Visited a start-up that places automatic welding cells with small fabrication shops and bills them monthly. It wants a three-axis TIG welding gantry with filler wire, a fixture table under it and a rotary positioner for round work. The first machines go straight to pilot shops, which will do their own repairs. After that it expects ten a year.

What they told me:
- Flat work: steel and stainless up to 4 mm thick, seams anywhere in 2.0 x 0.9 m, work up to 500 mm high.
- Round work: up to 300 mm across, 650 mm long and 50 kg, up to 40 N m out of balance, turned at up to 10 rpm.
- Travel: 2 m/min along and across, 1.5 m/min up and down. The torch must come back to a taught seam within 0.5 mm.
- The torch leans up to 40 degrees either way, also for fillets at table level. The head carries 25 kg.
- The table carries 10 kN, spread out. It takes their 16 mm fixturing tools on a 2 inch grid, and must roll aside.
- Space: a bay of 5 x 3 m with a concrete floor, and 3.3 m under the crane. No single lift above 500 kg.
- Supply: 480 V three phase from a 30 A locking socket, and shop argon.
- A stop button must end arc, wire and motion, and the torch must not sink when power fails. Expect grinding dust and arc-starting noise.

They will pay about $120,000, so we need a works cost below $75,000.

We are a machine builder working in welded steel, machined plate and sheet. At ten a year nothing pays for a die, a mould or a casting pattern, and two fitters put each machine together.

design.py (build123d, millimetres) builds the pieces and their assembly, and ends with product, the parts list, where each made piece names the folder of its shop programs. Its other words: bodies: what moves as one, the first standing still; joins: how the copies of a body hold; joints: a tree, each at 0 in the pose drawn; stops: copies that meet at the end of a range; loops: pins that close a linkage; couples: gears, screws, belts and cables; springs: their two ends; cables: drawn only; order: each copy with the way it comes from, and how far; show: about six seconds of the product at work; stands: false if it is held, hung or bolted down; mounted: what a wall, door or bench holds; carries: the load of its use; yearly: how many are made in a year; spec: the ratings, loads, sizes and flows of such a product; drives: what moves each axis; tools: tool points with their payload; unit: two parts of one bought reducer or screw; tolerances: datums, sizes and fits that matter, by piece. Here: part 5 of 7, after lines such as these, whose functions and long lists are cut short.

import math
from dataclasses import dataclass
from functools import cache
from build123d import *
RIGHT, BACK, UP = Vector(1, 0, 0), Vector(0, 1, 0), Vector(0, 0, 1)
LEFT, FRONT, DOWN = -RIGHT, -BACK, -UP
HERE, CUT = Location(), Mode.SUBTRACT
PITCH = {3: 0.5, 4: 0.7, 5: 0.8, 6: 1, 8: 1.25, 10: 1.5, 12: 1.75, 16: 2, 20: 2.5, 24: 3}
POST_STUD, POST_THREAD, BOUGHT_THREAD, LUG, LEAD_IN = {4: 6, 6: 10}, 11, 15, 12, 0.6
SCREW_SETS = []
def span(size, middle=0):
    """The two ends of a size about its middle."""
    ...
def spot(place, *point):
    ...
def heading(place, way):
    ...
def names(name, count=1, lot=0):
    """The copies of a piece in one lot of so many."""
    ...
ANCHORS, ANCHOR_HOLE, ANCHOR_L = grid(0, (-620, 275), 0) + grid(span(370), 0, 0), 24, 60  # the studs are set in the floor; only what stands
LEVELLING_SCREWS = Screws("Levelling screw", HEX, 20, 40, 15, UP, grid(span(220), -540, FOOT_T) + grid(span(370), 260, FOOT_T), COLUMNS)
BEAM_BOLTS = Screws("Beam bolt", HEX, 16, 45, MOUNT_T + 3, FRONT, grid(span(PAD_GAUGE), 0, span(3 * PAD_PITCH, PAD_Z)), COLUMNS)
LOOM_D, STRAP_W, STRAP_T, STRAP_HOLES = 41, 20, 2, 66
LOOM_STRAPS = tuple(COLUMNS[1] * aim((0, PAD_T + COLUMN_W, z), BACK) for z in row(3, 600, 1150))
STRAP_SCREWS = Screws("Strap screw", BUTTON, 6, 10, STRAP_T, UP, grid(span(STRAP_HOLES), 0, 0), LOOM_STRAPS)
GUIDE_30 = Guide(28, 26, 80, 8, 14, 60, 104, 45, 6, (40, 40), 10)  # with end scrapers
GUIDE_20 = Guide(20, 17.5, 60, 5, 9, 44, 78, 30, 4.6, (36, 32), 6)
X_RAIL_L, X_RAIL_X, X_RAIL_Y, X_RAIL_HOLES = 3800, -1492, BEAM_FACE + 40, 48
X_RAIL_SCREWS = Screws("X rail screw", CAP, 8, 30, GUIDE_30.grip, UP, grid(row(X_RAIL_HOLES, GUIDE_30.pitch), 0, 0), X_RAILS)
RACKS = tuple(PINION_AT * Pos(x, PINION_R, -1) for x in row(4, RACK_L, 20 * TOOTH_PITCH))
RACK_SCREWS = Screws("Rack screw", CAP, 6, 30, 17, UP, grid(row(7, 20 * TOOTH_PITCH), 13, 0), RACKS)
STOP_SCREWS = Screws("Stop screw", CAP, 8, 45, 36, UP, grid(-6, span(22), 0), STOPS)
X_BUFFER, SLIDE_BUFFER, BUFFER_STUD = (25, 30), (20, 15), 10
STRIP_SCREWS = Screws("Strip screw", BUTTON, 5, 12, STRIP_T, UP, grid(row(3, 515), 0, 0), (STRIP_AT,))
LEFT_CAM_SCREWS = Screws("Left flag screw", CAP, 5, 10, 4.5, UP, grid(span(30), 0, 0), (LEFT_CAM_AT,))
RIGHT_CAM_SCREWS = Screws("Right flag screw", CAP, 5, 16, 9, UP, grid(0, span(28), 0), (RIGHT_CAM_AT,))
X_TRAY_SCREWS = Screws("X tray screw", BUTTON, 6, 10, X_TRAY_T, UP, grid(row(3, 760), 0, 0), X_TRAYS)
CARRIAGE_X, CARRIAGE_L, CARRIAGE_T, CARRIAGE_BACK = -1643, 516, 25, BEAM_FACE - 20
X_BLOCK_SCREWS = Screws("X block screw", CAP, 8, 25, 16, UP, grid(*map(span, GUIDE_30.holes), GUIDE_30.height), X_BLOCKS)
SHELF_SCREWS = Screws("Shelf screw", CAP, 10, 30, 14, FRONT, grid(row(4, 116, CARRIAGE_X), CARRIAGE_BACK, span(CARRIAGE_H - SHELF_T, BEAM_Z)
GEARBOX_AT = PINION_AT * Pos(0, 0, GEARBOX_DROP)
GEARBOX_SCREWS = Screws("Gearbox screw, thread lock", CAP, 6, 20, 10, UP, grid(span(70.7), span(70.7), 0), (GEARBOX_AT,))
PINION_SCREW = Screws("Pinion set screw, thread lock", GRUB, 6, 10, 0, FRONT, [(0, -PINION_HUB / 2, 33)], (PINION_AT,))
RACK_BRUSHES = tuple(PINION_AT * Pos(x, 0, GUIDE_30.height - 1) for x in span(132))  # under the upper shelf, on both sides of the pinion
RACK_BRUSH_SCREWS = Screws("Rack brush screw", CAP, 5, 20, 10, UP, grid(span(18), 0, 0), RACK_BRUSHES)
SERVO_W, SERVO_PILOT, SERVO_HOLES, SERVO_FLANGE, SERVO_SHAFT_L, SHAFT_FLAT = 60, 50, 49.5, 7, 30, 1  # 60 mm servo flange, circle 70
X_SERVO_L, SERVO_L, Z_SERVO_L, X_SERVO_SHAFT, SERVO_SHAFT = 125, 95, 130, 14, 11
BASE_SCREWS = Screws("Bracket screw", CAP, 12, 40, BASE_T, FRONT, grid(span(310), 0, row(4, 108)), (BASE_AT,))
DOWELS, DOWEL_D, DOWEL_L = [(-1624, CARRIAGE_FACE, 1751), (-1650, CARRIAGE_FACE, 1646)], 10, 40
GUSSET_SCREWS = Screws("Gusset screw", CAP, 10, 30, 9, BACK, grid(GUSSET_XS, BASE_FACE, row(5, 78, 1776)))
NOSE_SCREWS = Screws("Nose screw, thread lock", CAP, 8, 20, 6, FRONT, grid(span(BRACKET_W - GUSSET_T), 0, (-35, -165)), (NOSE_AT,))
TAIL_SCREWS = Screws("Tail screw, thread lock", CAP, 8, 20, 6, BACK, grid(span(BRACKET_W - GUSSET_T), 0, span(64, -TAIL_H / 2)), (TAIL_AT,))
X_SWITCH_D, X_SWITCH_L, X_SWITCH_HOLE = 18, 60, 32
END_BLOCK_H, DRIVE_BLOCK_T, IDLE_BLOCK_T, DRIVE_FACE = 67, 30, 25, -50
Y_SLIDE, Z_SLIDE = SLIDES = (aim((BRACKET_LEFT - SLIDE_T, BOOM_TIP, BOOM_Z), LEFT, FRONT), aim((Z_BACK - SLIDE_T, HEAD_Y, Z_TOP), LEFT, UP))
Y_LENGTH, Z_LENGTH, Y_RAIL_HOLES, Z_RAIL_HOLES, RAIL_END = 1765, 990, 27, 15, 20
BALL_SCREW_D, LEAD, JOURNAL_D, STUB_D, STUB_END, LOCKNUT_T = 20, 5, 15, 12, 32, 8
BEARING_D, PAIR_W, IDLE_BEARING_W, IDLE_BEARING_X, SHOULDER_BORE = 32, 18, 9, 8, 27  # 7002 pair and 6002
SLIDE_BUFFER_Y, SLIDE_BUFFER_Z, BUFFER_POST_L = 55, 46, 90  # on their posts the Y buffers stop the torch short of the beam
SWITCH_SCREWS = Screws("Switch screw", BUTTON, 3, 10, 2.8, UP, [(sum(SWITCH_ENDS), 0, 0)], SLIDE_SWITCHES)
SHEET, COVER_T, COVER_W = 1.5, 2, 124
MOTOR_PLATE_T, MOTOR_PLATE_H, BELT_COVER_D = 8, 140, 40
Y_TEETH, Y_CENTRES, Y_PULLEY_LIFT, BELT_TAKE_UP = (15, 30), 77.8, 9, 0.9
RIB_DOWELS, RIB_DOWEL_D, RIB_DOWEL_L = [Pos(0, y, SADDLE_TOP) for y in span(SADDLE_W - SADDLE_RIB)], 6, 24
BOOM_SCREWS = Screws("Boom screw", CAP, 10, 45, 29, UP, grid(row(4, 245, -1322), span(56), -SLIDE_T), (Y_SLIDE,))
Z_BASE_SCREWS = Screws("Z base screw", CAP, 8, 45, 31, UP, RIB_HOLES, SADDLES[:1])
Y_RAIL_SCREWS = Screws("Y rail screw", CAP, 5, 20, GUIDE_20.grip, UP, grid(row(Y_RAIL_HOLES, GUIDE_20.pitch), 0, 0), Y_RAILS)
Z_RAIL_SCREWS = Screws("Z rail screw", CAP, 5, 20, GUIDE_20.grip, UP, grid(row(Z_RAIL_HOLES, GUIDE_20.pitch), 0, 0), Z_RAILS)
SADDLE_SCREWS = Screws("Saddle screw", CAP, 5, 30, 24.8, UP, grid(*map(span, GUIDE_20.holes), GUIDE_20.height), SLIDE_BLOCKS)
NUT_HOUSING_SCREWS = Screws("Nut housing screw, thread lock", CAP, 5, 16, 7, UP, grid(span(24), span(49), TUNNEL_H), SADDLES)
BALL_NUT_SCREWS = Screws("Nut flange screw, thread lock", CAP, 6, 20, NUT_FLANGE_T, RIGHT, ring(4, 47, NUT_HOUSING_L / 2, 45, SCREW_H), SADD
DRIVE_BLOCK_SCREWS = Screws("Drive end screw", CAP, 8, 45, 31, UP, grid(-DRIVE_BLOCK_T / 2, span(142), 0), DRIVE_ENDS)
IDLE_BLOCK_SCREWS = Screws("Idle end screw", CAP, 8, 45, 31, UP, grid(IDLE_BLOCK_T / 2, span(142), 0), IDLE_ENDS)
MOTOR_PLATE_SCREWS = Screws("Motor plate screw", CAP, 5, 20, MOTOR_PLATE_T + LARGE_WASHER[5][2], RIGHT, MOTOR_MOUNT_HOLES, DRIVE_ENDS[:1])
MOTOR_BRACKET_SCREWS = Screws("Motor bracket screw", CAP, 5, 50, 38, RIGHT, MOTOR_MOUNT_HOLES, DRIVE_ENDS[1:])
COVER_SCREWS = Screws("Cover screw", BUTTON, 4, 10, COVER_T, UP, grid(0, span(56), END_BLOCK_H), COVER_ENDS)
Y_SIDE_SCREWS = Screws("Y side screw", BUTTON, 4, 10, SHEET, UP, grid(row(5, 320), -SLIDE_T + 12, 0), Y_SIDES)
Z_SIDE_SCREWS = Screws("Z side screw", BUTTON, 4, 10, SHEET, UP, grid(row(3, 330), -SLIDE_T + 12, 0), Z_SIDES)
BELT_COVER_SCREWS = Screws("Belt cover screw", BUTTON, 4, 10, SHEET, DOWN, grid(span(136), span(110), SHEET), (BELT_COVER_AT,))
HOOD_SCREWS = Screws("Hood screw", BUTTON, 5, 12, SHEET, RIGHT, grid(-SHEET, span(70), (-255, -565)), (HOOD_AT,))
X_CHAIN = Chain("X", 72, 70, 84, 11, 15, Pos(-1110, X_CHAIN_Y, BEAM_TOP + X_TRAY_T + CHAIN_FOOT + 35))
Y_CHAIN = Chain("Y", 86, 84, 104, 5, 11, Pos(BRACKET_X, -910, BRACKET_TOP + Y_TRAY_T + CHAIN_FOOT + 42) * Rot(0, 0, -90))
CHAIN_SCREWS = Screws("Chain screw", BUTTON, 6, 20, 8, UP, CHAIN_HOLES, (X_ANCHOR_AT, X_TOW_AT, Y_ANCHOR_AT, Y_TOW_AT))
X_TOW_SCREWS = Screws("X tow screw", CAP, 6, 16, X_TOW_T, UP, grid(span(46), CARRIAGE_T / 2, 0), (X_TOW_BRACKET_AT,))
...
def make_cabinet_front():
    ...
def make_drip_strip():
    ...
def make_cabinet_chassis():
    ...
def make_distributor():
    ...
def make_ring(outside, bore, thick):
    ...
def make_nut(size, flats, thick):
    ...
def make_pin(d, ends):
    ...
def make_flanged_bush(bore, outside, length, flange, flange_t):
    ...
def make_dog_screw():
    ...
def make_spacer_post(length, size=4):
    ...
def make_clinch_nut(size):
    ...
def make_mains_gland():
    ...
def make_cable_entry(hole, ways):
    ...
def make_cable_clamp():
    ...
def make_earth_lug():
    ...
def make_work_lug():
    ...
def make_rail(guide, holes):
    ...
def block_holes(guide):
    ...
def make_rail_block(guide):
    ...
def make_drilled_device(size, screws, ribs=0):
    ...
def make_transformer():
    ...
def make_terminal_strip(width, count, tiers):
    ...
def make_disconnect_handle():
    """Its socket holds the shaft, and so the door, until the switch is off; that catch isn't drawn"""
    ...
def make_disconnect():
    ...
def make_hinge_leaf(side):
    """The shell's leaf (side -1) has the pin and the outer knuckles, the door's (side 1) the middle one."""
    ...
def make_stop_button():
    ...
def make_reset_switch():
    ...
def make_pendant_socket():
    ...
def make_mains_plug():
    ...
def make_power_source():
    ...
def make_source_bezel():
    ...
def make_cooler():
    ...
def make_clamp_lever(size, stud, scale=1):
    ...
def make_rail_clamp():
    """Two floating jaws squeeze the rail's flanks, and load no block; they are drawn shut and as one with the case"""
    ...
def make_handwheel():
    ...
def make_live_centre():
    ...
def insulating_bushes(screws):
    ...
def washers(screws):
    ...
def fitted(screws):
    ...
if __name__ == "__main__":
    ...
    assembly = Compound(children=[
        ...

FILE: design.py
        *[LATHE * at * Pos(0, 0, -BED_DOWEL_L / 2) * make_pin(BED_DOWEL_D, (0, BED_DOWEL_L)) for at in BED_DOWELS],  # Bed dowel
        BED_FEET[0] * make_bed_tail_foot(),  # Bed tail foot-1
        BED_FEET[1] * make_bed_head_foot(),  # Bed head foot-1
        *[at * make_bed_angle() for at in ANGLES],  # Bed angle
        WORK_LUG_AT * make_work_lug(),  # Work lug-1
        *[at * make_ring(24, 13, 2.5) for at in TABLE_NUT_SEATS],  # Table washer
        *[at * Pos(0, 0, 2.5) * make_nut(12, 18, 10.8) for at in TABLE_NUT_SEATS],  # Table nut
        *[at * make_rail(GUIDE_20, BED_RAIL_HOLES) for at in BED_RAILS],  # Bed rail
        *[at * make_rail_block(GUIDE_20) for at in TAIL_BLOCKS],  # Bed rail block
        *[at * make_bed_stop() for at in BED_STOPS],  # Bed stop
        TAILSTOCK_AT * make_tailstock_base(),  # Tailstock base-1
        TAILSTOCK_AT * make_tailstock_body(),  # Tailstock body-1
        QUILL_AT * make_quill(),  # Quill-1
        TAILSTOCK_AT * make_tailstock_insulator(),  # Tailstock insulator-1
        *insulating_bushes(TAIL_BODY_SCREWS),  # Tailstock screw bush
        *washers(TAIL_BODY_SCREWS),  # Tailstock washer
        *[QUILL_AT * Pos(0, 0, z) * make_ring(QUILL_BUSH_D + 0.05, QUILL_D, QUILL_BUSH_L) for z in (QUILL_SPIGOT_L - TAIL_L / 2, TAIL_L / 2 - QUILL_BUSH_L)],  # Quill bush
        TAILSTOCK_AT * QUILL_KEY_AT * make_dog_screw(),  # Quill dog screw, thread lock-1
        QUILL_AT * make_quill_nut(),  # Quill nut-1
        QUILL_AT * make_feed_screw(),  # Feed screw-1
        QUILL_AT * make_feed_housing(),  # Feed housing-1
        QUILL_AT * Pos(0, 0, FEED_HOUSING_FLOOR) * make_flanged_bush(THRUST_BUSH[0], THRUST_BUSH[1] + 0.04, *THRUST_BUSH[2:]),  # Thrust bush-1
        QUILL_AT * make_handwheel(),  # Handwheel-1
        QUILL_AT * Pos(0, 0, QUILL[-1][1]) * make_live_centre(),  # Live centre-1
        TAILSTOCK_AT * QUILL_LOCK_AT * make_clamp_lever(LEVER_THREAD, LEVER_STUD),  # Clamp lever-1
        *[at * make_rail_clamp() for at in RAIL_CLAMPS],  # Rail clamp
        *[at * RAIL_LEVER_AT * make_clamp_lever(*RAIL_LEVER) for at in RAIL_CLAMPS],  # Rail clamp lever
        *[SKID_AT * Pos(0, y, SKID_H / 2) * make_skid_runner() for y in span(SKID_W - SKID_TUBE)],  # Skid runner
        *[Pos(x, SKID_AT.position.Y, SKID_H / 2) * make_skid_cross_tube() for x in (*POST_XS, sum(POST_XS) / 2)],  # Skid cross tube
        SKID_AT * Pos(0, 0, SKID_H) * make_skid_deck(),  # Skid deck-1
        *[at * make_skid_post() for at in POSTS],  # Skid post
        PANEL_AT * make_equipment_panel(),  # Equipment panel-1
        CABINET_AT * make_cabinet_shell(),  # Cabinet shell-1
        CABINET_ENDS[0] * make_cabinet_floor(),  # Cabinet floor-1
        CABINET_ENDS[1] * make_cabinet_roof(),  # Cabinet roof-1
        DOOR_AT * make_cabinet_front(),  # Cabinet front-1
        DRIP_STRIP_AT * make_drip_strip(),  # Drip strip-1
        *[at * make_cable_clamp() for at in CLIPS],  # Cable clamp
        CHASSIS_AT * make_cabinet_chassis(),  # Cabinet chassis-1
        *[at * make_spacer_post(CHASSIS_LIFT) for at in post_seats(CHASSIS_SCREWS, CHASSIS_LIFT)],  # Chassis post
        *[at * Rot(180, 0, 0) * make_clinch_nut(4) for at in CLINCH_SEATS],  # Clinch nut
        *[at * make_hinge_leaf(-1) for at in HINGES],  # Shell hinge leaf
        *[at * make_hinge_leaf(1) for at in HINGES],  # Door hinge leaf
        CABINET_PORTS[0] * make_cable_entry(PORT_HOLE, ENTRY_WAYS[0]),  # Side entry grommet-1
        CABINET_PORTS[1] * make_cable_entry(PORT_HOLE, ENTRY_WAYS[1]),  # Floor entry grommet-1
        MAINS_GLAND_AT * make_mains_gland(),  # Mains gland-1
        MAINS_GLAND_AT * Pos(0, 0, -SHEET - 6) * make_nut(MAINS_GLAND_THREAD, 32, 6),  # Mains gland nut-1
        PENDANT_SOCKET_AT * make_pendant_socket(),  # Pendant socket-1
        *[at * make_pin(EARTH_THREAD, (0, EARTH_STUD_L)) for at in EARTH_STUDS],  # Earth stud
        *[at * make_earth_lug() for at in EARTH_LUGS],  # Earth lug
        *[at * Pos(0, 0, SHEET + EARTH_LUG_T) * make_nut(EARTH_THREAD, 10, 5.2) for at in EARTH_STUDS],  # Earth nut
        *[at * make_drilled_device(AMPLIFIER, AMPLIFIER_SCREWS, 3) for at in AMPLIFIERS],  # Servo amplifier
        SUPPLY_AT * make_drilled_device(SUPPLY, DEVICE_SCREWS, 2),  # Power supply-1
        RELAY_AT * make_drilled_device(RELAY, DEVICE_SCREWS, 2),  # Safety relay-1
        *[at * make_drilled_device(CONTACTOR, DEVICE_SCREWS, 2) for at in CONTACTORS],  # Contactor
        FUSE_BLOCK_AT * make_drilled_device(FUSE_BLOCK, DEVICE_SCREWS, 2),  # Fuse block-1
        FEEDER_AMPLIFIER_AT * make_drilled_device(FEEDER_AMPLIFIER, FEEDER_AMPLIFIER_SCREWS, 2),  # Feeder amplifier-1
        *[at * make_terminal_strip(*POWER_STRIP) for at in (MAINS_STRIP_AT, MOTOR_STRIP_AT, JUNCTION_STRIPS[0])],  # Terminal strip
        *[at * make_terminal_strip(*SIGNAL_STRIP) for at in (SIGNAL_STRIP_AT, JUNCTION_STRIPS[1])],  # Signal terminal strip
        *[at * make_module_board() for at in BOARDS],  # Module board
        *[at * make_ring(STANDOFF_D, 3, STANDOFF_L) for at in BOARD_SCREWS.places(lift=-STANDOFF_L)],  # Board standoff
        SWITCH_AT * make_disconnect(),  # Disconnect switch-1
        DISCONNECT_AT * make_disconnect_handle(),  # Disconnect handle-1
        STOP_BUTTON_AT * make_stop_button(),  # Emergency stop button-1
        RESET_AT * make_reset_switch(),  # Reset switch-1
        *[at * Pos(0, 0, -SHEET - 6) * make_nut(DOOR_THREAD, 27, 6) for at in (STOP_BUTTON_AT, RESET_AT, PENDANT_SOCKET_AT)],  # Panel nut
        TRANSFORMER_AT * make_transformer(),  # Transformer-1
        STARTER_AT * make_drilled_device(STARTER, STARTER_SCREWS),  # Arc starter-1
        INTERFACE_AT * make_drilled_device(INTERFACE, INTERFACE_SCREWS),  # Weld interface-1
        DISTRIBUTOR_AT * make_distributor(),  # Distributor-1
        SOURCE_AT * make_power_source(),  # Power source-1
        *[SOURCE_AT * Rot(0, 0, turn) * make_source_bezel() for turn in (0, 180)],  # Source bezel
        COOLER_AT * make_cooler(),  # Cooler-1
        PLUG_AT * make_mains_plug(),  # Mains plug-1
        *fitted(LEVELLING_SCREWS),  # Levelling screw
        *fitted(BEAM_BOLTS),  # Beam bolt
        *fitted(STRAP_SCREWS),  # Strap screw
        *fitted(X_RAIL_SCREWS),  # X rail screw
        *fitted(RACK_SCREWS),  # Rack screw
        *fitted(STOP_SCREWS),  # Stop screw
        *fitted(STRIP_SCREWS),  # Strip screw
        *fitted(LEFT_CAM_SCREWS),  # Left flag screw
        *fitted(RIGHT_CAM_SCREWS),  # Right flag screw
        *fitted(X_TRAY_SCREWS),  # X tray screw
        *fitted(X_BLOCK_SCREWS),  # X block screw
        *fitted(SHELF_SCREWS),  # Shelf screw
        *fitted(GEARBOX_SCREWS),  # Gearbox screw, thread lock
        *fitted(PINION_SCREW),  # Pinion set screw, thread lock
        *fitted(RACK_BRUSH_SCREWS),  # Rack brush screw
        *fitted(BASE_SCREWS),  # Bracket screw
        *fitted(GUSSET_SCREWS),  # Gusset screw
        *fitted(NOSE_SCREWS),  # Nose screw, thread lock
        *fitted(TAIL_SCREWS),  # Tail screw, thread lock
        *fitted(SWITCH_SCREWS),  # Switch screw
        *fitted(BOOM_SCREWS),  # Boom screw
        *fitted(Z_BASE_SCREWS),  # Z base screw
        *fitted(Y_RAIL_SCREWS),  # Y rail screw
        *fitted(Z_RAIL_SCREWS),  # Z rail screw
        *fitted(SADDLE_SCREWS),  # Saddle screw
        *fitted(NUT_HOUSING_SCREWS),  # Nut housing screw, thread lock
        *fitted(BALL_NUT_SCREWS),  # Nut flange screw, thread lock
        *fitted(DRIVE_BLOCK_SCREWS),  # Drive end screw
        *fitted(IDLE_BLOCK_SCREWS),  # Idle end screw
        *fitted(MOTOR_PLATE_SCREWS),  # Motor plate screw
        *fitted(MOTOR_BRACKET_SCREWS),  # Motor bracket screw
        *fitted(COVER_SCREWS),  # Cover screw
        *fitted(Y_SIDE_SCREWS),  # Y side screw
        *fitted(Z_SIDE_SCREWS),  # Z side screw
        *fitted(BELT_COVER_SCREWS),  # Belt cover screw
        *fitted(HOOD_SCREWS),  # Hood screw
        *fitted(CHAIN_SCREWS),  # Chain screw
        *fitted(X_TOW_SCREWS),  # X tow screw
        *fitted(Y_TRAY_SCREWS),  # Y tray screw, thread lock
        *fitted(TRAY_STAY_SCREWS),  # Stay screw, thread lock
        *fitted(TRAY_TIP_SCREWS),  # Tray tip screw, thread lock
        *fitted(TOW_POST_SCREWS),  # Tow post screw
        *fitted(TOW_SHELF_SCREWS),  # Tow shelf screw
        *fitted(TOW_BRACE_SCREWS),  # Tow brace screw
        *fitted(FEEDER_SCREWS),  # Feeder screw
        *fitted(SPLITTER_SCREWS),  # Splitter screw
        *fitted(SPOOL_SCREW),  # Spool screw, thread lock
        *fitted(SPOOL_BRACKET_SCREWS),  # Spool bracket screw
        *fitted(JUNCTION_SCREWS),  # Junction lid screw
        *fitted(MODULE_SCREWS),  # Module lid screw
        *fitted(MANIFOLD_SCREWS),  # Manifold screw
        *fitted(MANIFOLD_FOOT_SCREWS),  # Manifold foot screw
        *fitted(HEAD_PLATE_SCREWS),  # Head plate screw
        *fitted(HEAD_CLAMP_SCREWS),  # Head clamp screw
        *fitted(ARM_SCREWS),  # Arm screw
        *fitted(VALVE_BAR_SCREWS),  # Valve bar screw
        *fitted(LEAD_SCREW),  # Lead pivot screw
        *fitted(TILT_SCREW),  # Tilt pivot screw
        *fitted(CLAMP_SCREW),  # Torch clamp screw
        *fitted(WIRE_GUIDE_SCREW),  # Wire guide set screw
        *fitted(SWIVEL_SCREW),  # Swivel clamp screw
        *fitted(SLAT_SCREWS),  # Table plate screw
        *fitted(LEG_SCREWS),  # Leg screw
        *fitted(SERVO_SCREWS),  # Servo screw, thread lock
        *fitted(SPINDLE_SERVO_SCREWS),  # Spindle servo screw
        *fitted(PULLEY_SCREWS),  # Pulley set screw, thread lock
        *fitted(HEAD_FRONT_SCREWS),  # Headstock front screw
        *fitted(HEAD_REAR_SCREWS),  # Headstock rear screw
        *fitted(GEAR_PLATE_SCREWS),  # Bulkhead screw
        *fitted(GEAR_FOOT_SCREWS),  # Bulkhead foot screw
        *fitted(ROOF_SCREWS),  # Headstock top screw
        *fitted(SKIRT_SCREWS),  # Headstock skirt screw
        *fitted(HOUSING_SCREWS),  # Spindle housing screw
        *fitted(FACEPLATE_SCREWS),  # Faceplate screw
        *fitted(HUB_SCREWS),  # Drive hub screw, thread lock
        *fitted(GEAR_SCREWS),  # Strain wave screw, thread lock
        *fitted(BRUSH_SCREWS),  # Brush holder screw
        *fitted(LEAD_CLAMP_SCREWS),  # Work lead set screw
        *fitted(BED_SCREWS),  # Bed screw
        *fitted(ANGLE_SCREWS),  # Angle screw
        *fitted(TABLE_BOLTS),  # Table bolt
        *fitted(BED_RAIL_SCREWS),  # Bed rail screw
        *fitted(BED_STOP_SCREWS),  # Bed stop screw
        *fitted(TAIL_BLOCK_SCREWS),  # Tailstock block screw
        *fitted(TAIL_BODY_SCREWS),  # Tailstock body screw
        *fitted(HANDWHEEL_SCREW),  # Handwheel set screw
        *fitted(RAIL_CLAMP_SCREWS),  # Rail clamp screw
        *fitted(FEED_NUT_SCREWS),  # Quill nut screw, thread lock
        *fitted(FEED_HOUSING_SCREWS),  # Feed housing screw
        *fitted(HUB_SET_SCREW),  # Hub set screw, thread lock
        *fitted(PIGTAIL_SCREWS),  # Pigtail screw
        *fitted(PANEL_SCREWS),  # Panel screw
        *fitted(CABINET_SCREWS),  # Cabinet screw
        *fitted(DOOR_SCREWS),  # Door screw
        *fitted(CHASSIS_SCREWS),  # Chassis screw
        *fitted(AMPLIFIER_SCREWS),  # Amplifier screw
        *fitted(DEVICE_SCREWS),  # Device screw
        *fitted(TERMINAL_SCREWS),  # Terminal strip screw
        *fitted(BOARD_SCREWS),  # Board screw
        *fitted(DISCONNECT_SCREWS),  # Disconnect screw

        *fitted(TRANSFORMER_SCREWS),  # Transformer screw
        *fitted(STARTER_SCREWS),  # Starter screw
        *fitted(INTERFACE_SCREWS),  # Interface screw
        *fitted(FEEDER_AMPLIFIER_SCREWS),  # Feeder amplifier screw
        *fitted(DOOR_HINGE_SCREWS),  # Door hinge screw
        *fitted(SHELL_HINGE_SCREWS),  # Shell hinge screw
        *fitted(DISTRIBUTOR_SCREWS),  # Distributor screw
        *fitted(EARTH_SCREWS),  # Earth screw
        *fitted(BLANKING_SCREWS),  # Blanking screw
    ])


# ================================================================ Pieces
STEEL, SHEET_STEEL, ALLOY, SHEET_ALLOY = "mild steel S235", "steel DC01", "aluminium 6061-T6", "aluminium 5052-H32"
GREY, DARK, BLACK, YELLOW, SILVER, BLUED = "#9a9796 paint", "#62646b paint", "#2b2a30 paint", "#f4d20a paint", "aluminium", "blackened steel"
MADE = {
    (STEEL, GREY): "Column foot, Column tube, Column cap, Column pad, Foot gusset, Beam, Beam mount, Upper rail seat, Lower rail seat, Seat shoulder, Skid deck",
    (STEEL, DARK): "Skid runner, Skid cross tube, Skid post, Equipment panel",
    (STEEL, BLACK): "Table bearer, Table end, Leg pad, Bed web, Bed flange, Bed end plate, Bed tail foot, Bed head foot, Drip strip",
    (STEEL, YELLOW): "Table leg, Leg plate, Leg end",
    (STEEL, BLUED): "Stop block, Left limit flag, Right limit flag, Bed stop, Nut housing",
    (STEEL, "zinc steel"): "Bed angle, Cabinet chassis, Spool brake washer",
    ("structural steel S355", "steel"): "Table plate",
    ("steel C45", "steel"): "Spindle, Spindle housing, Drive hub, Coupling flange, Faceplate, Quill, Feed screw",
    (SHEET_STEEL, BLACK): "X chain tray, Y chain tray, Tray stay, Junction box, Junction lid, Module box, Module lid, Belt cover, Z hood, Z hood top, Cabinet shell, Cabinet floor, Cabinet roof, Cabinet front",
    (SHEET_STEEL, GREY): "Headstock cover",
    (SHEET_ALLOY, BLACK): "Y cover, Z cover, Y side cover, Z side cover, Spool bracket",
    (SHEET_ALLOY, SILVER): "X tow bracket",
    (ALLOY, BLACK): "Carriage plate, Upper shelf, Lower shelf, Bracket base, Left gusset, Right gusset, Nose plate, Tail plate, Manifold foot, Saddle, Drive end, Idle end, Y motor plate, "
    "Head plate, Torch arm, Valve bar, Lead knuckle, Torch clamp, Headstock front, Headstock rear, Headstock floor, Headstock side, Tailstock base, Tailstock body",
    (ALLOY, SILVER): "Cam strip, Y base, Z base, Z motor bracket, Tow post, Tow brace, Tow shelf, Spool axle, Headstock bulkhead, Feed housing",
    ("acetal (POM)", "black plastic"): "Manifold",
    ("phenolic laminate", "brown plastic"): "Torch insulator, Wire guide collar, Housing sleeve, Coupling ring, Tailstock insulator",
    ("phosphor bronze", "bronze"): "Quill nut",
    ("brass C360", "brass"): "Distributor, Brush holder",
    ("copper", "copper"): "Slip ring",
    ("stainless steel 304", "stainless steel"): "Brush spring, Spool spring, Wire guide",
    ("FR4", "green plastic"): "Module board",
}


def bought(what, grams, finish="steel", material="steel", threads=()):
    return {"bought": what, "grams": grams, "finish": finish, "material": material, "threads": list(threads)}


def threaded(d, zs, places=(HERE,), male=False, pitch=None):
    return [{"male": male, "d": d, "pitch": pitch or PITCH[d], "from": spot(p, 0, 0, zs[0]), "to": spot(p, 0, 0, zs[1])} for p in places]


def tapped_for(screws, at):
    return threaded(screws.size, (0, -BOUGHT_THREAD), joint_faces(screws, at, (0, 1)))


def unit(what, **parts):
    """The parts of one bought unit: grams, and then as for bought()."""
    return {name.replace("_", " "): bought(what, *rest) for name, rest in parts.items()}


def servo_unit(axis, what, grams):
    return {f"{axis} servo motor": bought(what, 0.75 * grams, BLACK, "aluminium"), f"{axis} servo rotor": bought(what, 0.25 * grams)}


def guide_unit(axis, guide, size, holes, grams_per_mm, block_grams, more=""):
    length = (holes - 1) * guide.pitch + 2 * RAIL_END
    what = f"profile rail guide size {size}, HGR{size} x {length} with HGH{size}CA blocks{more} ({axis})"
    return {f"{axis} rail": bought(what, grams_per_mm * length), f"{axis} rail block": bought(what, block_grams, threads=threaded(guide.screw, (0, -guide.thread_l), block_holes(guide)))}


def chain_unit(chain, grams):
    what = f"energy chain {chain.width} x {chain.height}, pitch {chain.pitch}, with end brackets"
    return {f"{chain.name} chain {part}": bought(what, grams, "#34343a plastic", "PA6-GF30") for part in ("fixed end", "link", "towed end")}


def pulley_piece(teeth, bore, grams):
    return bought(f"timing pulley HTD 5M, {teeth} teeth, bore {bore}", grams, SILVER, "aluminium", threaded(PULLEY_SCREWS.size, (bore / 2 + 6, bore / 2), PULLEY_SCREWS.seats()))


def post_piece(length, size=4):
    threads = threaded(size, (0, -POST_STUD[size]), male=True) + threaded(size, (length, max(length - POST_THREAD, 1)))
    return bought(f"hexagon spacer M{size} x {length}, male and female", 0.1 * size * length, "zinc steel", threads=threads)


def buffer_piece(d, height, grams):
    return bought(f"rubber buffer {d} x {height} with M6 steel stud", grams, "black rubber", "rubber", threaded(6, (0, -BUFFER_STUD), male=True))


def journal_threads(length):
    end = IDLE_BEARING_X - DRIVE_FACE - length
    return [each for zs in ((-1, LOCKNUT_T), (end + 1, end - LOCKNUT_T)) for each in threaded(JOURNAL_D, zs, male=True, pitch=1)]


PIECES = {
    **{name: {"folder": name.lower().replace(" ", "_"), "material": material, "finish": finish} for (material, finish), listed in MADE.items() for name in listed.split(", ")},
    **{s.name: {"bought": f"{s.kind} M{s.size}x{s.length}"} for s in SCREW_SETS},
    **{name: {"bought": what} for name, what in {
        "Anchor stud": f"ROD M20x{ANCHOR_L}", "Anchor washer": "ISO7089 M20", "Anchor nut": "ISO4032 M20", "Beam washer": "ISO7089 M16", "Table washer": "ISO7089 M12", "Table nut": "ISO4032 M12",
        "Dowel": f"ISO2338 {DOWEL_D}x{DOWEL_L}", "Clinch nut": "CLINCH M4", "Tray clinch nut": "CLINCH M6", "Board standoff": f"STANDOFF M3x{STANDOFF_L}",
        "Saddle dowel": f"ISO2338 {RIB_DOWEL_D}x{RIB_DOWEL_L}", "Bed dowel": f"ISO2338 {BED_DOWEL_D}x{BED_DOWEL_L}", "Spool nut": f"DIN466 M{SPOOL_THREAD}",
        "Housing washer": "ISO7089 M6", "Tailstock washer": "ISO7089 M10",
        "Spindle servo nut": "ISO10511 M4", "Earth stud": f"STUD M{EARTH_THREAD}x{EARTH_STUD_L}", "Earth nut": f"ISO4032 M{EARTH_THREAD}"}.items()},
    **guide_unit("X", GUIDE_30, 30, X_RAIL_HOLES, 4.47, 900, " and end scrapers"),
    **guide_unit("Y", GUIDE_20, 20, Y_RAIL_HOLES, 2.21, 300),
    **guide_unit("Z", GUIDE_20, 20, Z_RAIL_HOLES, 2.21, 300),
    **guide_unit("Bed", GUIDE_20, 20, BED_RAIL_HOLES, 2.21, 300),
    **servo_unit("X", "AC servo motor 230 V 400 W, 1.27 N m, 3000 rpm, with encoder", 1400),
    **servo_unit("Y", "AC servo motor 230 V 200 W, 0.64 N m, 3000 rpm, with encoder", 950),
    **servo_unit("Z", "AC servo motor 230 V 200 W, 0.64 N m, 3000 rpm, with encoder and spring-applied brake 1.3 N m", 1400),
    **servo_unit("Spindle", "AC servo motor 230 V 200 W, 0.64 N m, 3000 rpm, with encoder and spring-applied brake 1.3 N m", 1400),
    **chain_unit(X_CHAIN, 110),
    **chain_unit(Y_CHAIN, 160),
    **unit("rack and pinion set, module 2, 24 teeth, hardened and ground", Rack=(3500, BLUED), Pinion=(380, "steel", "steel", threaded(PINION_SCREW.size, (0, -PINION_SCREW.length), PINION_SCREW.seats()))),
    **unit("right-angle planetary gearbox 50:1, 90 mm flange, 110 N m", Gearbox=(3400, BLACK, "aluminium", tapped_for(SERVO_SCREWS, GEARBOX_AT)), Gearbox_output=(1100,), Gearbox_input=(250,)),
    **unit("ball screw 20 x 5 with flanged nut, 1747 long", Y_ball_screw=(3900, "steel", "steel", journal_threads(Y_LENGTH)), Y_ball_nut=(330,)),
    **unit("ball screw 20 x 5 with flanged nut, 972 long", Z_ball_screw=(2170, "steel", "steel", journal_threads(Z_LENGTH)), Z_ball_nut=(330,)),
    **unit("angular contact ball bearing pair 7002 DB, 15 x 32 x 18", Fixed_bearing_inner_ring=(28,), Fixed_bearing_outer_ring=(36,)),
    **unit("sealed ball bearing 6002-2RS, 15 x 32 x 9", Floating_bearing_inner_ring=(13,), Floating_bearing_outer_ring=(17,)),
    **unit("tapered roller bearing 32010, 50 x 80 x 20", Spindle_bearing_inner_ring=(240,), Spindle_bearing_outer_ring=(130,)),
    **unit("strain wave gear unit size 32, 50:1, hollow shaft", Strain_wave_housing=(1900, BLUED, "steel", tapped_for(GEAR_SCREWS, GEAR_AT)),
           Strain_wave_output=(1600, "steel", "steel", tapped_for(HUB_SCREWS, GEAR_AT)), Wave_generator=(700,)),
    **unit("swivel castor 100 with brake and M20 stem, 900 kg", Castor_fork=(2600, "#dcdad6 paint", "steel", threaded(CASTOR_STEM, (CASTOR_H, CASTOR_H + 30), male=True)), Castor_wheel=(400, "dark grey plastic", "PA6")),
    **unit("screw-on cabinet hinge 42 x 50, 180 degrees", Shell_hinge_leaf=(50, BLACK, "zinc"), Door_hinge_leaf=(28, BLACK, "zinc")),
    **unit("manual two-jaw rail clamp for size 20 rail, holding force 1200 N", Rail_clamp_lever=(35, BLACK, "zinc"),
           Rail_clamp=(220, "nickel", "steel", threaded(RAIL_CLAMP_SCREWS.size, (0, -GUIDE_20.thread_l), RAIL_CLAMP_SCREWS.seats()))),
    **unit("TIG inverter power source 480 V, 200 A DC", Power_source=(15500, "#2f6bb5 paint"), Source_bezel=(700, "black plastic", "PC")),
    "Eye bolt": bought("lifting eye bolt DIN 580 M16", 280, "zinc steel", threads=threaded(16, (0, -27), male=True)),
    "X buffer": buffer_piece(*X_BUFFER, 30),
    "Slide buffer": buffer_piece(*SLIDE_BUFFER, 14),
    "Buffer post": post_piece(BUFFER_POST_L, 6),
    "Stop pin": bought(f"hardened dowel pin ISO 8734, {STOP_PIN_D} m6 x {STOP_PIN_L}", 3.7),
    "Bump pad": bought("foam bump guard for 254 mm tube ends", 650, "#26262a rubber", "foam"),
    "Rack brush": bought("lath brush 30 long, back 16 x 43 with two M5 threads, nylon bristles", 25, "black plastic", "PP", tapped_for(RACK_BRUSH_SCREWS, RACK_BRUSHES[0])),
    **{f"{name} plug": bought(f"panel socket M16 x 1.5 with screw-locked cable plug, {poles}", 60, "nickel", "brass", threaded(HEAD_PLUG_THREAD, (0, -HEAD_WALL), male=True, pitch=1.5))
       for name, poles in (("Encoder", "12 poles, screened"), ("Motor", "five poles and earth, 230 V 8 A"))},
    "X limit sensor": bought("inductive proximity sensor M18, 24 V, 5 mm range", 70, "nickel", "brass", threaded(X_SWITCH_D, (0, CARRIAGE_T + 1), male=True, pitch=1)),
    "Slide limit sensor": bought("flat inductive proximity sensor, 24 V, 2.5 mm range", 5, "black plastic", "PBT-GF30"),
    "Box post": post_piece(BOX_D),
    "Belt cover post": post_piece(BELT_COVER_D),
    "Chassis post": post_piece(CHASSIS_LIFT),
    "Grommet": bought("rubber grommet for a 38 mm hole", 5, "black rubber", "rubber"),
    "Blind grommet": bought("blind rubber grommet for a 50 mm hole", 14, "black rubber", "rubber"),
    **{f"{wall} entry grommet": bought(f"multiple grommet with strain relief for a 64 mm hole, cables {', '.join(str(way[0]) for way in ways)}", 45, "black rubber", "rubber")
       for wall, ways in zip(("Side", "Floor"), ENTRY_WAYS)},
    **{name: bought(f"sealing multiple grommet with strain relief for a 38 mm hole, cables {', '.join(str(way[0]) for way in ways)}", 16, "black rubber", "rubber") for name, ways in BOX_ENTRIES.items()},
    "Mains gland": bought("cable gland M25 x 1.5 for cords 11 to 17", 20, "black plastic", "PA6", threaded(MAINS_GLAND_THREAD, (0, -9), male=True, pitch=1.5)),
    "Mains gland nut": bought("gland locknut M25 x 1.5", 4, "black plastic", "PA6", threaded(MAINS_GLAND_THREAD, (0, 6), pitch=1.5)),
    "Loom strap": bought(f"two-hole pipe strap {LOOM_D}", 48, "zinc steel"),
    "Cable clamp": bought("self-adhesive cable clamp for three leads of 5 mm", 5, "black plastic", "PA6 V0"),
    "Head cable clamp": bought(f"half of a rubber-lined multi-line cable clamp, leads {', '.join(map(str, HEAD_LEADS.values()))}", 46, BLACK, "aluminium"),
    "Work lug": bought("twin cable lug M12, 2 x 35 mm2", 70, "nickel", "copper"),
    "Earth lug": bought("tubular cable lug M6, 6 mm2", 6, "nickel", "copper"),
    "Hose fitting": bought("hose coupling M14 x 1.5", 50, "brass", "brass", threaded(FITTING_THREAD, (0, -FITTING_STUD), male=True, pitch=1.5)),
    "Bearing locknut": bought("self-locking bearing locknut M15 x 1", 14, BLUED, threads=threaded(JOURNAL_D, (0, LOCKNUT_T), pitch=1)),
    "Spindle locknut": bought("self-locking bearing locknut M50 x 1.5", 130, BLUED, threads=threaded(TAPER_BORE, (0, SPINDLE_NUT_T), pitch=1.5)),
    "Quill bush": bought("bronze plain bush 45 x 50 x 20, ISO 4379", 66, "bronze", "phosphor bronze"),
    "Thrust bush": bought("flanged bronze plain bush 16 x 22, flange 28 x 3", 36, "bronze", "phosphor bronze"),
    "Quill dog screw, thread lock": bought("dog point set screw ISO 4028 M10 x 30", 14, BLUED, threads=threaded(QUILL_KEY_THREAD, (QUILL_KEY_L, DOG_L), male=True)),
    "Housing screw bush": bought("insulating flanged bush for M6", 0.6, "brown plastic", "phenolic laminate"),
    "Tailstock screw bush": bought("insulating flanged bush for M10", 2, "brown plastic", "phenolic laminate"),
    "Fitting seal": bought("bonded seal M14, steel ring with NBR lip", 2, "zinc steel"),
    "Pigtail lug": bought("tubular cable lug M6, 16 mm2", 8, "nickel", "copper"),
    "Y motor pulley": pulley_piece(Y_TEETH[0], SERVO_SHAFT, 16),
    "Y driven pulley": pulley_piece(Y_TEETH[1], STUB_D, 52),
    "Spindle motor pulley": pulley_piece(SPINDLE_TEETH[0], SERVO_SHAFT, 25),
    "Spindle driven pulley": pulley_piece(SPINDLE_TEETH[1], GEAR_INPUT_D, 65),
    "Y belt": bought("toothed belt HTD 270-5M-9", 10, "black rubber", "rubber"),
    "Spindle belt": bought("toothed belt HTD 450-5M-9", 17, "black rubber", "rubber"),
    "Coupling": bought("bellows coupling 32 x 36 with clamp hubs, bores 11 and 12, 4.5 N m", 60, SILVER, "aluminium"),
    "Wire feeder": bought("four-roll wire feeder with 24 V 60 W encoder servo, wire 0.5 to 2.4 mm", 4800, BLACK, "aluminium",
                          threaded(FEEDER_SCREWS.size, (0, -BOUGHT_THREAD), FEEDER_FEET) + tapped_for(SPOOL_BRACKET_SCREWS, FEEDER_AT)),
    "Feeder insulator": bought("stand-off insulator 20 x 20, steel inserts M6 male and female", 22, "red plastic", "PBT-GF30",
                               threaded(6, (0, -POST_STUD[6]), male=True) + threaded(6, (INSULATOR_H, INSULATOR_H - INSULATOR_THREAD))),
    "Wire tip": bought("wire guide tip M4 for 1 mm wire", 2.5, "copper", "copper", threaded(WIRE_TIP_THREAD, (0, -WIRE_TIP_STUD), male=True)),
    "Swivel ring": bought("slit clamp collar 30 x 45 x 8 with screw", 19, SILVER, "aluminium"),
    "Spool friction washer": bought("friction washer 16 x 30 x 2", 1.5, "brown plastic", "bakelite"),
    "Bearing shim": bought("laminated shim ring 27 x 31.8 x 0.5, in leaves of 0.025", 0.9, "stainless steel", "stainless steel 304"),
    "Head splitter": bought("sensor and actuator splitter, 24 V 8 A, six keyed M12 sockets", 140, "black plastic", "PBT-GF30"),
    "Mains plug": bought("locking plug NEMA L16-30P, 480 V 30 A, three poles and earth", 230, "black plastic", "PA6 V0"),
    "Wire spool": bought("filler wire spool D100, 1 kg", 1050, "black plastic", "PS"),
    "Spool washer": bought("large washer ISO 7093 M8", 6, "zinc steel"),
    "Motor plate washer": bought("heavy washer DIN 7349 M5", 2.4, "zinc steel"),
    "Spindle servo washer": bought("heavy washer DIN 7349 M4", 1.2, "zinc steel"),
    "Pivot spring washer": bought("conical spring washer DIN 6796 M10", 6, BLUED, "spring steel"),
    "Gas valve": bought("gas solenoid valve 24 V 6 W", 320, BLACK, "brass", threaded(8, (0, -12), male=True)),
    "Flow meter": bought("argon flow meter 0 to 30 l/min", 420, "chrome", "brass", threaded(8, (0, -12), male=True)),
    "Torch": bought("water-cooled TIG machine torch 300 A, barrel 30", 520, "black plastic", "brass"),
    "Lip seal": bought("radial lip seal 60 x 80 x 8, NBR", 25, "black rubber", "rubber NBR"),
    "Key": bought("parallel key DIN 6885 A 12 x 8 x 25", 17),
    "Brush": bought("copper-graphite brush 25 x 45 with pigtail, bedded to 90, 125 A", 120, "copper", "copper"),
    "Handwheel": bought("disc handwheel 125, bore 16", 340, SILVER, "aluminium", threaded(HANDWHEEL_SCREW.size, (10, SHAFT_FLAT), HANDWHEEL_SCREW.seats())),
    "Live centre": bought("live centre 60 degrees, Morse taper 3", 680),
    "Clamp lever": bought("adjustable clamping lever M10 x 50 with brass tip", 150, BLACK, threads=threaded(LEVER_THREAD, (LEVER_STUD, 0), male=True)),
    "Servo amplifier": bought("servo amplifier 230 V 400 W, analogue command, brake output", 900, "light grey plastic", "PC V0"),
    "Feeder amplifier": bought("four-quadrant DC amplifier 24 V 5 A, encoder feedback, current limit, analogue command", 150, SILVER, "aluminium"),
    "Power supply": bought("power supply 230 V to 24 V 240 W, fused", 800, SILVER, "aluminium"),
    "Fuse block": bought("finger-safe fuse block 600 V, five 10 x 38 slow fuses: 10, 10, 10, 3 and 3 A", 340, "grey plastic", "PA6 V0"),
    "Safety relay": bought("two-channel safety relay 24 V, four safety contacts 6 A, monitored reset", 190, "#f4d20a plastic", "PC V0"),
    "Contactor": bought("contactor, 4 poles, 600 V 25 A, mirror contact, coil 24 V", 520, "light grey plastic", "PC V0"),
    "Terminal strip": bought("terminal strip, 20 ways, 600 V 30 A, with earth terminals", 260, "grey plastic", "PA6 V0"),
    "Signal terminal strip": bought("two-tier terminal strip, 80 ways, 300 V 10 A, with screen bar", 340, "grey plastic", "PA6 V0"),
    "Disconnect switch": bought("fused disconnect switch with shaft, base mounted, 3 poles, 480 V 30 A, with 25 A fuses and shrouded terminals", 590, "grey plastic", "PA6 V0"),
    "Disconnect handle": bought("padlockable door-interlocking rotary operator 90 x 90", 120, "#c23a2a plastic", "PA6", tapped_for(DISCONNECT_SCREWS, DISCONNECT_AT)),
    "Emergency stop button": bought("emergency stop button 22 mm, two break contacts", 60, "red plastic", "PA6", threaded(DOOR_THREAD, (0, -14), male=True, pitch=1)),
    "Reset switch": bought("key switch 22 mm, spring return, one make contact", 80, "chrome", "zinc", threaded(DOOR_THREAD, (0, -14), male=True, pitch=1)),
    "Pendant socket": bought("keyed panel socket 22 mm, 12 poles", 40, "nickel", "brass", threaded(DOOR_THREAD, (0, -14), male=True, pitch=1)),
    "Panel nut": bought("panel nut M22 x 1", 12, "zinc steel", threads=threaded(DOOR_THREAD, (0, 6), pitch=1)),
    "Transformer": bought("encapsulated transformer 480 V to 230 V, 3 kVA", 27000, "#97a1ab paint"),
    "Arc starter": bought("head-mounted high-frequency arc starter 24 V 30 W, 200 A, with bypass filter", 2600, BLACK, "PC V0"),
    "Weld interface": bought("isolating weld interface 24 V 10 W: current command, arc voltage, and arc-on from its 200 A sensor", 5000, BLACK),
    "Cooler": bought("torch cooler 230 V 250 W with flow switch, 11 l", 30000, "#77757a paint"),
}
PIECES["Feed screw"]["threads"] = threaded(FEED_THREAD, FEED_THREAD_ENDS, male=True)
PIECES["Quill nut"]["threads"] = threaded(FEED_THREAD, FEED_NUT_Z)
PIECES["Spool axle"]["threads"] = threaded(SPOOL_THREAD, (SPOOL_AXLE[-1][1], SPOOL_AXLE[5][1] + 3), male=True)

# ================================================================ Order of assembly; each step also says what body its copies belong to
BODIES, JOINS = {"frame": []}, []
DOOR_LOCKS = ["lower door screw", "upper door screw"]


def put(body, copies, way=None, travel=300, **more):
    """One step. Copies of a bought unit that lie on several bodies are given with a list of these."""
    copies = [copies] if isinstance(copies, str) else copies
    for owner, copy in zip([body] * len(copies) if isinstance(body, str) else body, copies):
        BODIES.setdefault(owner, []).append(copy)
    return [{"put": copies, **({"from": way, "travel": travel} if way else {}), **more}]


def fasten(body, screws, *lots):
    """Screws that go in the same way share a step."""
    by_way = {}
    for lot in lots or range(len(screws.frames)):
        by_way.setdefault(tuple(round(v, 6) + 0 for v in heading(screws.frames[lot], screws.way)), []).extend(screws.copies(lot))
    return [step for way, copies in by_way.items() for step in put(body, copies, way, screws.length + 15)]


def group(name, steps, way, travel=300):
    return [{"group": name, "steps": steps}, {"put": ["@" + name], "from": way, "travel": travel}]


def joined(how, body, copies, to, way, travel=100):
    """A step whose copies are each joined to all of to."""
    step = put(body, copies, way, travel)
    JOINS.extend([copy, other, how] for copy in step[0]["put"] for other in to)
    return step


def earth_stud_steps(k, body, sheet, opening):
    inward = heading(EARTH_STUDS[k], UP)
    path = [inward * 50, opening * 200]
    return [*joined("press", body, f"Earth stud-{k + 1}", [sheet], -inward, 20), *put(body, f"Earth lug-{k + 1}", path=path), *put(body, f"Earth nut-{k + 1}", path=path)]


def earth_screw_steps(k):
    return [*put("frame", f"Earth lug-{len(EARTH_STUDS) + k + 1}", BACK, 20), *fasten("frame", EARTH_SCREWS, k)]


def fitting_steps(body, first, count, way):
    return [step for name in ("Fitting seal", "Hose fitting") for step in put(body, names(name, first + count)[first:], way, 30)]

def column_steps(k):
    foot, tube = f"Column foot-{k + 1}", f"Column tube-{k + 1}"
    return group(f"column {k + 1}", [
        *put("frame", foot),
        *joined("weld", "frame", tube, [foot], UP),
        *joined("weld", "frame", names("Foot gusset", 2, k), [foot, tube], FRONT),
        *joined("weld", "frame", names("Column cap", 1, k), [tube], UP),
        *joined("weld", "frame", names("Column pad", 1, k), [tube], FRONT),
    ], UP)


def frame_steps():
    return [
        *put("frame", names("Anchor stud", 8)), *column_steps(0), *column_steps(1),
        *fasten("frame", LEVELLING_SCREWS), *put("frame", names("Anchor washer", 8), UP, 60), *put("frame", names("Anchor nut", 8), UP, 60), *put("frame", names("Eye bolt", 2), UP, 60),
        *put("frame", names("Loom strap", len(LOOM_STRAPS)), BACK, 60), *fasten("frame", STRAP_SCREWS), *earth_screw_steps(1),
        *group("beam", [
            *put("frame", "Beam-1"),
            *joined("weld", "frame", "Upper rail seat-1", ["Beam-1"], UP),
            *joined("weld", "frame", names("Seat shoulder", 2), ["Upper rail seat-1"], UP),
            *joined("weld", "frame", "Lower rail seat-1", ["Beam-1"], DOWN),
            *joined("weld", "frame", names("Beam mount", 2), ["Beam-1"], BACK),
        ], FRONT),
        *put("frame", names("Beam washer", 8), FRONT, 20), *fasten("frame", BEAM_BOLTS),
        *put("frame", "X rail-1", UP), *put("frame", "X rail-2", DOWN), *fasten("frame", X_RAIL_SCREWS),
        *[step for rack in names("Rack", len(RACKS)) for step in put("frame", rack, UP)], *fasten("frame", RACK_SCREWS),
        *put("frame", "Cam strip-1", FRONT), *fasten("frame", STRIP_SCREWS),
        *put("frame", ["Left limit flag-1", "Right limit flag-1"], FRONT), *fasten("frame", LEFT_CAM_SCREWS), *fasten("frame", RIGHT_CAM_SCREWS),
        *put("frame", names("X chain tray", 2), UP), *fasten("frame", X_TRAY_SCREWS),
    ]


def carriage_steps():
    return [
        *put("carriage", ["X rail block-1", "X rail block-3"], RIGHT, 2400), *put("carriage", ["X rail block-2", "X rail block-4"], RIGHT, 2400),
        *put("carriage", "Upper shelf-1", UP), *put("carriage", "Lower shelf-1", DOWN), *fasten("carriage", X_BLOCK_SCREWS),
        *put("carriage", "Rack brush-1", LEFT), *put("carriage", "Rack brush-2", RIGHT), *fasten("carriage", RACK_BRUSH_SCREWS),
        *put("carriage", "Carriage plate-1", FRONT), *fasten("carriage", SHELF_SCREWS), *fasten("carriage", BLANKING_SCREWS, 0, 1),
        *joined("press", "carriage", names("Dowel", 2), ["Carriage plate-1"], FRONT), *put("carriage", names("X limit sensor", 2), FRONT, 80),
        *put("frame", names("Stop block", 2), FRONT), *fasten("frame", STOP_SCREWS), *put("frame", "X buffer-1", RIGHT, 30), *put("frame", "X buffer-2", LEFT, 30),
        *joined("glue", "frame", "Bump pad-1", ["Beam-1"], RIGHT),  # held on by a wrap of adhesive tape
        *group("bracket", [
            *put("carriage", "Bracket base-1"), *put("carriage", ["Left gusset-1", "Right gusset-1"], FRONT), *fasten("carriage", GUSSET_SCREWS),
            *put("carriage", "Nose plate-1", FRONT), *fasten("carriage", NOSE_SCREWS), *put("carriage", "Tail plate-1", BACK), *fasten("carriage", TAIL_SCREWS),
        ], FRONT),
        *fasten("carriage", BASE_SCREWS),
    ]


def slide_steps(k, axis, fixed, length, mount_screws, rail_screws, side_screws):
    """The Y or the Z slide, up to its motor."""
    out, along = (heading(SLIDES[k], way) for way in (UP, RIGHT))
    moving, shaft, n, screw = f"{axis.lower()} saddle", f"{axis.lower()} screw", k + 1, f"{axis} ball screw-1"
    posts = [] if k else [*put(fixed, "Buffer post-1", -along, 20), *put(fixed, "Buffer post-2", along, 20)]
    return [
        *put(fixed, f"{axis} base-1", out), *fasten(fixed, mount_screws),
        *put(fixed, names(f"{axis} rail", 2), out), *fasten(fixed, rail_screws),
        *put(moving, names(f"{axis} rail block", 2), along, length), *put(moving, names(f"{axis} rail block", 2, 1), along, length),
        *put(fixed, names("Slide limit sensor", 2, k), out), *fasten(fixed, SWITCH_SCREWS, 2 * k, 2 * k + 1),
        *put(fixed, f"Drive end-{n}", out), *fasten(fixed, DRIVE_BLOCK_SCREWS, k),
        *group(shaft, [
            *put([shaft, moving], [screw, f"{axis} ball nut-1"]), *put(moving, f"Nut housing-{n}", -along, length), *fasten(moving, BALL_NUT_SCREWS, k),
            *put([shaft, fixed], [f"Floating bearing inner ring-{n}", f"Floating bearing outer ring-{n}"], -along, 30), *put(shaft, f"Bearing locknut-{n + 2}", -along, 30),
        ], -along, 80),
        *put(fixed, f"Idle end-{n}", -along, 40), *fasten(fixed, IDLE_BLOCK_SCREWS, k),
        *put(fixed, f"Bearing shim-{n}", along, 80), *put([shaft, fixed], [f"Fixed bearing inner ring-{n}", f"Fixed bearing outer ring-{n}"], along, 80), *put(shaft, f"Bearing locknut-{n}", along, 60),
        *posts, *put(fixed, f"Slide buffer-{2 * k + 1}", -along, 20), *put(fixed, f"Slide buffer-{2 * k + 2}", along, 20),
        *put(moving, f"Saddle-{n}", out), *fasten(moving, SADDLE_SCREWS, *range(4 * k, 4 * k + 4)), *fasten(moving, NUT_HOUSING_SCREWS, k),
        *joined("press", moving, names("Saddle dowel", 2, k), [f"Saddle-{n}"], out, 30),
        *put(fixed, f"{axis} cover-1", out), *fasten(fixed, COVER_SCREWS, 2 * k, 2 * k + 1),
        *put(fixed, names(f"{axis} side cover", 2), out), *fasten(fixed, side_screws),
    ]


def with_clinch_nuts(piece, lot, way, travel=300):
    return group(piece.lower(), [*put("carriage", names(piece)), *joined("press", "carriage", names("Tray clinch nut", 2, lot), names(piece), DOWN, 20)], way, travel)


def y_steps():
    return [
        *slide_steps(0, "Y", "carriage", Y_LENGTH, BOOM_SCREWS, Y_RAIL_SCREWS, Y_SIDE_SCREWS),
        *put("carriage", "Y motor plate-1", FRONT), *put("carriage", names("Motor plate washer", 4), FRONT, 20), *fasten("carriage", MOTOR_PLATE_SCREWS),
        *put(["carriage", "y rotor"], ["Y servo motor-1", "Y servo rotor-1"], BACK, 60), *fasten("carriage", SERVO_SCREWS, 1),
        *put("y rotor", "Y motor pulley-1", FRONT, 60), *fasten("y rotor", PULLEY_SCREWS, 0),
        *put("y screw", "Y driven pulley-1", FRONT, 60), *fasten("y screw", PULLEY_SCREWS, 1),
        *put("carriage", "Y belt-1", in_place="wound"),  # an endless belt that goes on with its pulleys and is then tensioned
        *put("carriage", names("Belt cover post", 4), FRONT, 30), *put("carriage", "Belt cover-1", FRONT), *fasten("carriage", BELT_COVER_SCREWS),
        *put("carriage", "Blind grommet-1", FRONT, 20),
        *with_clinch_nuts("Tray stay", 2, RIGHT), *fasten("carriage", TRAY_STAY_SCREWS),
    ]


def z_steps():
    JOINS.extend([["Coupling-1", shaft, "clamp"] for shaft in ("Z ball screw-1", "Z servo rotor-1")])
    return [
        *slide_steps(1, "Z", "y saddle", Z_LENGTH, Z_BASE_SCREWS, Z_RAIL_SCREWS, Z_SIDE_SCREWS),
        *put("y saddle", "Z motor bracket-1", UP), *fasten("y saddle", MOTOR_BRACKET_SCREWS), *put("z screw", "Coupling-1", UP, 80),
        *put(["y saddle", "z screw"], ["Z servo motor-1", "Z servo rotor-1"], UP, 60), *fasten("y saddle", SERVO_SCREWS, 2),
        *group("hood", [*put("y saddle", "Z hood-1"), *joined("weld", "y saddle", "Z hood top-1", ["Z hood-1"], LEFT, 150), *put("y saddle", "Grommet-1", BACK, 20)], UP, 700),
        *fasten("y saddle", HOOD_SCREWS),
        *group("tow bracket", [
            *put("y saddle", "Tow post-1"), *put("y saddle", "Tow brace-1", RIGHT), *fasten("y saddle", TOW_BRACE_SCREWS),
            *put("y saddle", "Tow shelf-1", UP), *fasten("y saddle", TOW_SHELF_SCREWS),
            *group("feeder", [
                *put("y saddle", "Wire feeder-1"), *put("y saddle", names("Feeder insulator", 4), DOWN, 30),
                *put("y saddle", "Spool bracket-1", RIGHT), *fasten("y saddle", SPOOL_BRACKET_SCREWS), *put("y saddle", "Spool axle-1", BACK), *fasten("y saddle", SPOOL_SCREW),
            ], UP),
            *fasten("y saddle", FEEDER_SCREWS),
            *put("y saddle", ["Head splitter-1", "Arc starter-1"], LEFT), *fasten("y saddle", SPLITTER_SCREWS), *fasten("y saddle", STARTER_SCREWS),
        ], BACK),
        *fasten("y saddle", TOW_POST_SCREWS),
        *put("y saddle", "Spool friction washer-1", BACK, 120), *put("spool", "Wire spool-1", BACK, 120),
        *[step for copy in ("friction washer-2", "brake washer-1", "spring-1", "washer-1", "nut-1") for step in put("y saddle", f"Spool {copy}", BACK, 60)],
    ]


def head_steps():
    barrel = heading(TORCH_AT, UP)
    return [
        *put("z saddle", "Head plate-1", LEFT), *fasten("z saddle", HEAD_PLATE_SCREWS),
        *group("weld head", [
            *put("z saddle", "Torch arm-1"), *joined("press", "z saddle", "Stop pin-1", ["Torch arm-1"], FRONT),
            *put("knuckle", "Lead knuckle-1", FRONT), *put("knuckle", "Pivot spring washer-1", BACK, 20), *fasten("knuckle", LEAD_SCREW),
            *group("torch clamp", [*put("torch", "Torch clamp-1"), *joined("press", "torch", "Stop pin-2", ["Torch clamp-1"], RIGHT)], LEFT),
            *put("knuckle", "Pivot spring washer-2", LEFT, 20), *fasten("knuckle", TILT_SCREW),
            *joined("clamp", "torch", "Torch insulator-1", ["Torch clamp-1"], barrel), *joined("clamp", "torch", "Torch-1", ["Torch insulator-1"], barrel, 250), *fasten("torch", CLAMP_SCREW),
            *joined("clamp", "torch", "Swivel ring-1", ["Torch-1"], -barrel, 120), *put("wire guide", "Wire guide collar-1", -barrel, 120), *fasten("wire guide", SWIVEL_SCREW),
            *joined("clamp", "torch", "Swivel ring-2", ["Torch-1"], -barrel),
            *group("wire guide", [*put("wire guide", "Wire guide-1"), *put("wire guide", "Wire tip-1", heading(WIRE_GUIDE_AT * WIRE_MOUTH, UP), 20)], -barrel, 60),
            *fasten("wire guide", WIRE_GUIDE_SCREW),
        ], LEFT),
        *fasten("z saddle", ARM_SCREWS), *put("z saddle", "Valve bar-1", LEFT), *fasten("z saddle", VALVE_BAR_SCREWS), *put("z saddle", ["Gas valve-1", "Flow meter-1"], UP, 40),
        *[step for half in names("Head cable clamp", 2) for step in put("z saddle", half, LEFT, 100)], *fasten("z saddle", HEAD_CLAMP_SCREWS),
    ]


def link_body(chain, k):
    return f"{chain.name.lower()} chain link {k + 1}"


def chain_steps(chain, fixed, towing, lot):
    name = f"{chain.name} chain"
    return [
        *put(fixed, f"{name} fixed end-1", UP, 90), *fasten(fixed, CHAIN_SCREWS, lot), *put(towing, f"{name} towed end-1", UP, 90), *fasten(towing, CHAIN_SCREWS, lot + 1),
        *[step for k in range(chain.count) for step in put(link_body(chain, k), f"{name} link-{k + 1}", in_place="opened")],  # the cheeks spring over the pins
    ]


def service_steps():
    ways, entries = len(MANIFOLD_WAYS), [f"{name}-1" for name in BOX_ENTRIES]
    return [
        *group("junction", [
            *put("carriage", "Junction box-1"), *earth_stud_steps(2, "carriage", "Junction box-1", RIGHT),
            *joined("press", "carriage", entries[:3], ["Junction box-1"], UP, 20), *joined("press", "carriage", entries[3:5], ["Junction box-1"], DOWN, 20),
        ], RIGHT),
        *group("module", [
            *put("carriage", "Module box-1"), *joined("press", "carriage", names("Board standoff", 8, 2), ["Module box-1"], LEFT, 20), *joined("press", "carriage", entries[5], ["Module box-1"], DOWN, 20),
            *put("carriage", names("Module board", 2, 2), RIGHT), *fasten("carriage", BOARD_SCREWS, 4, 5),
        ], RIGHT),
        *put("carriage", names("Box post", 8), RIGHT, 100), *put("carriage", ["Terminal strip-3", "Signal terminal strip-2", "Feeder amplifier-1"], RIGHT),
        *fasten("carriage", TERMINAL_SCREWS, 3, 4), *fasten("carriage", FEEDER_AMPLIFIER_SCREWS),
        *put("carriage", ["Junction lid-1", "Module lid-1"], RIGHT), *fasten("carriage", JUNCTION_SCREWS), *fasten("carriage", MODULE_SCREWS),
        *group("x drive", [
            *put(["carriage", "pinion", "x rotor"], ["Gearbox-1", "Gearbox output-1", "Gearbox input-1"]),
            *put("pinion", "Pinion-1", DOWN, 60), *fasten("pinion", PINION_SCREW),
            *put(["carriage", "x rotor"], ["X servo motor-1", "X servo rotor-1"], RIGHT, 60), *fasten("carriage", SERVO_SCREWS, 0),
        ], UP),
        *fasten("carriage", GEARBOX_SCREWS), *with_clinch_nuts("X tow bracket", 0, UP), *fasten("carriage", X_TOW_SCREWS),
        *with_clinch_nuts("Y chain tray", 1, UP, 100), *fasten("carriage", Y_TRAY_SCREWS), *fasten("carriage", TRAY_TIP_SCREWS),
        *group("manifold", [*put("carriage", "Manifold-1"), *put("carriage", "Manifold foot-1", DOWN), *fasten("carriage", MANIFOLD_SCREWS)], RIGHT, 120),
        *fasten("carriage", MANIFOLD_FOOT_SCREWS), *fitting_steps("carriage", 0, ways, FRONT), *fitting_steps("carriage", ways, ways, BACK),
        *chain_steps(X_CHAIN, "frame", "carriage", 0), *chain_steps(Y_CHAIN, "carriage", "y saddle", 2),
    ]
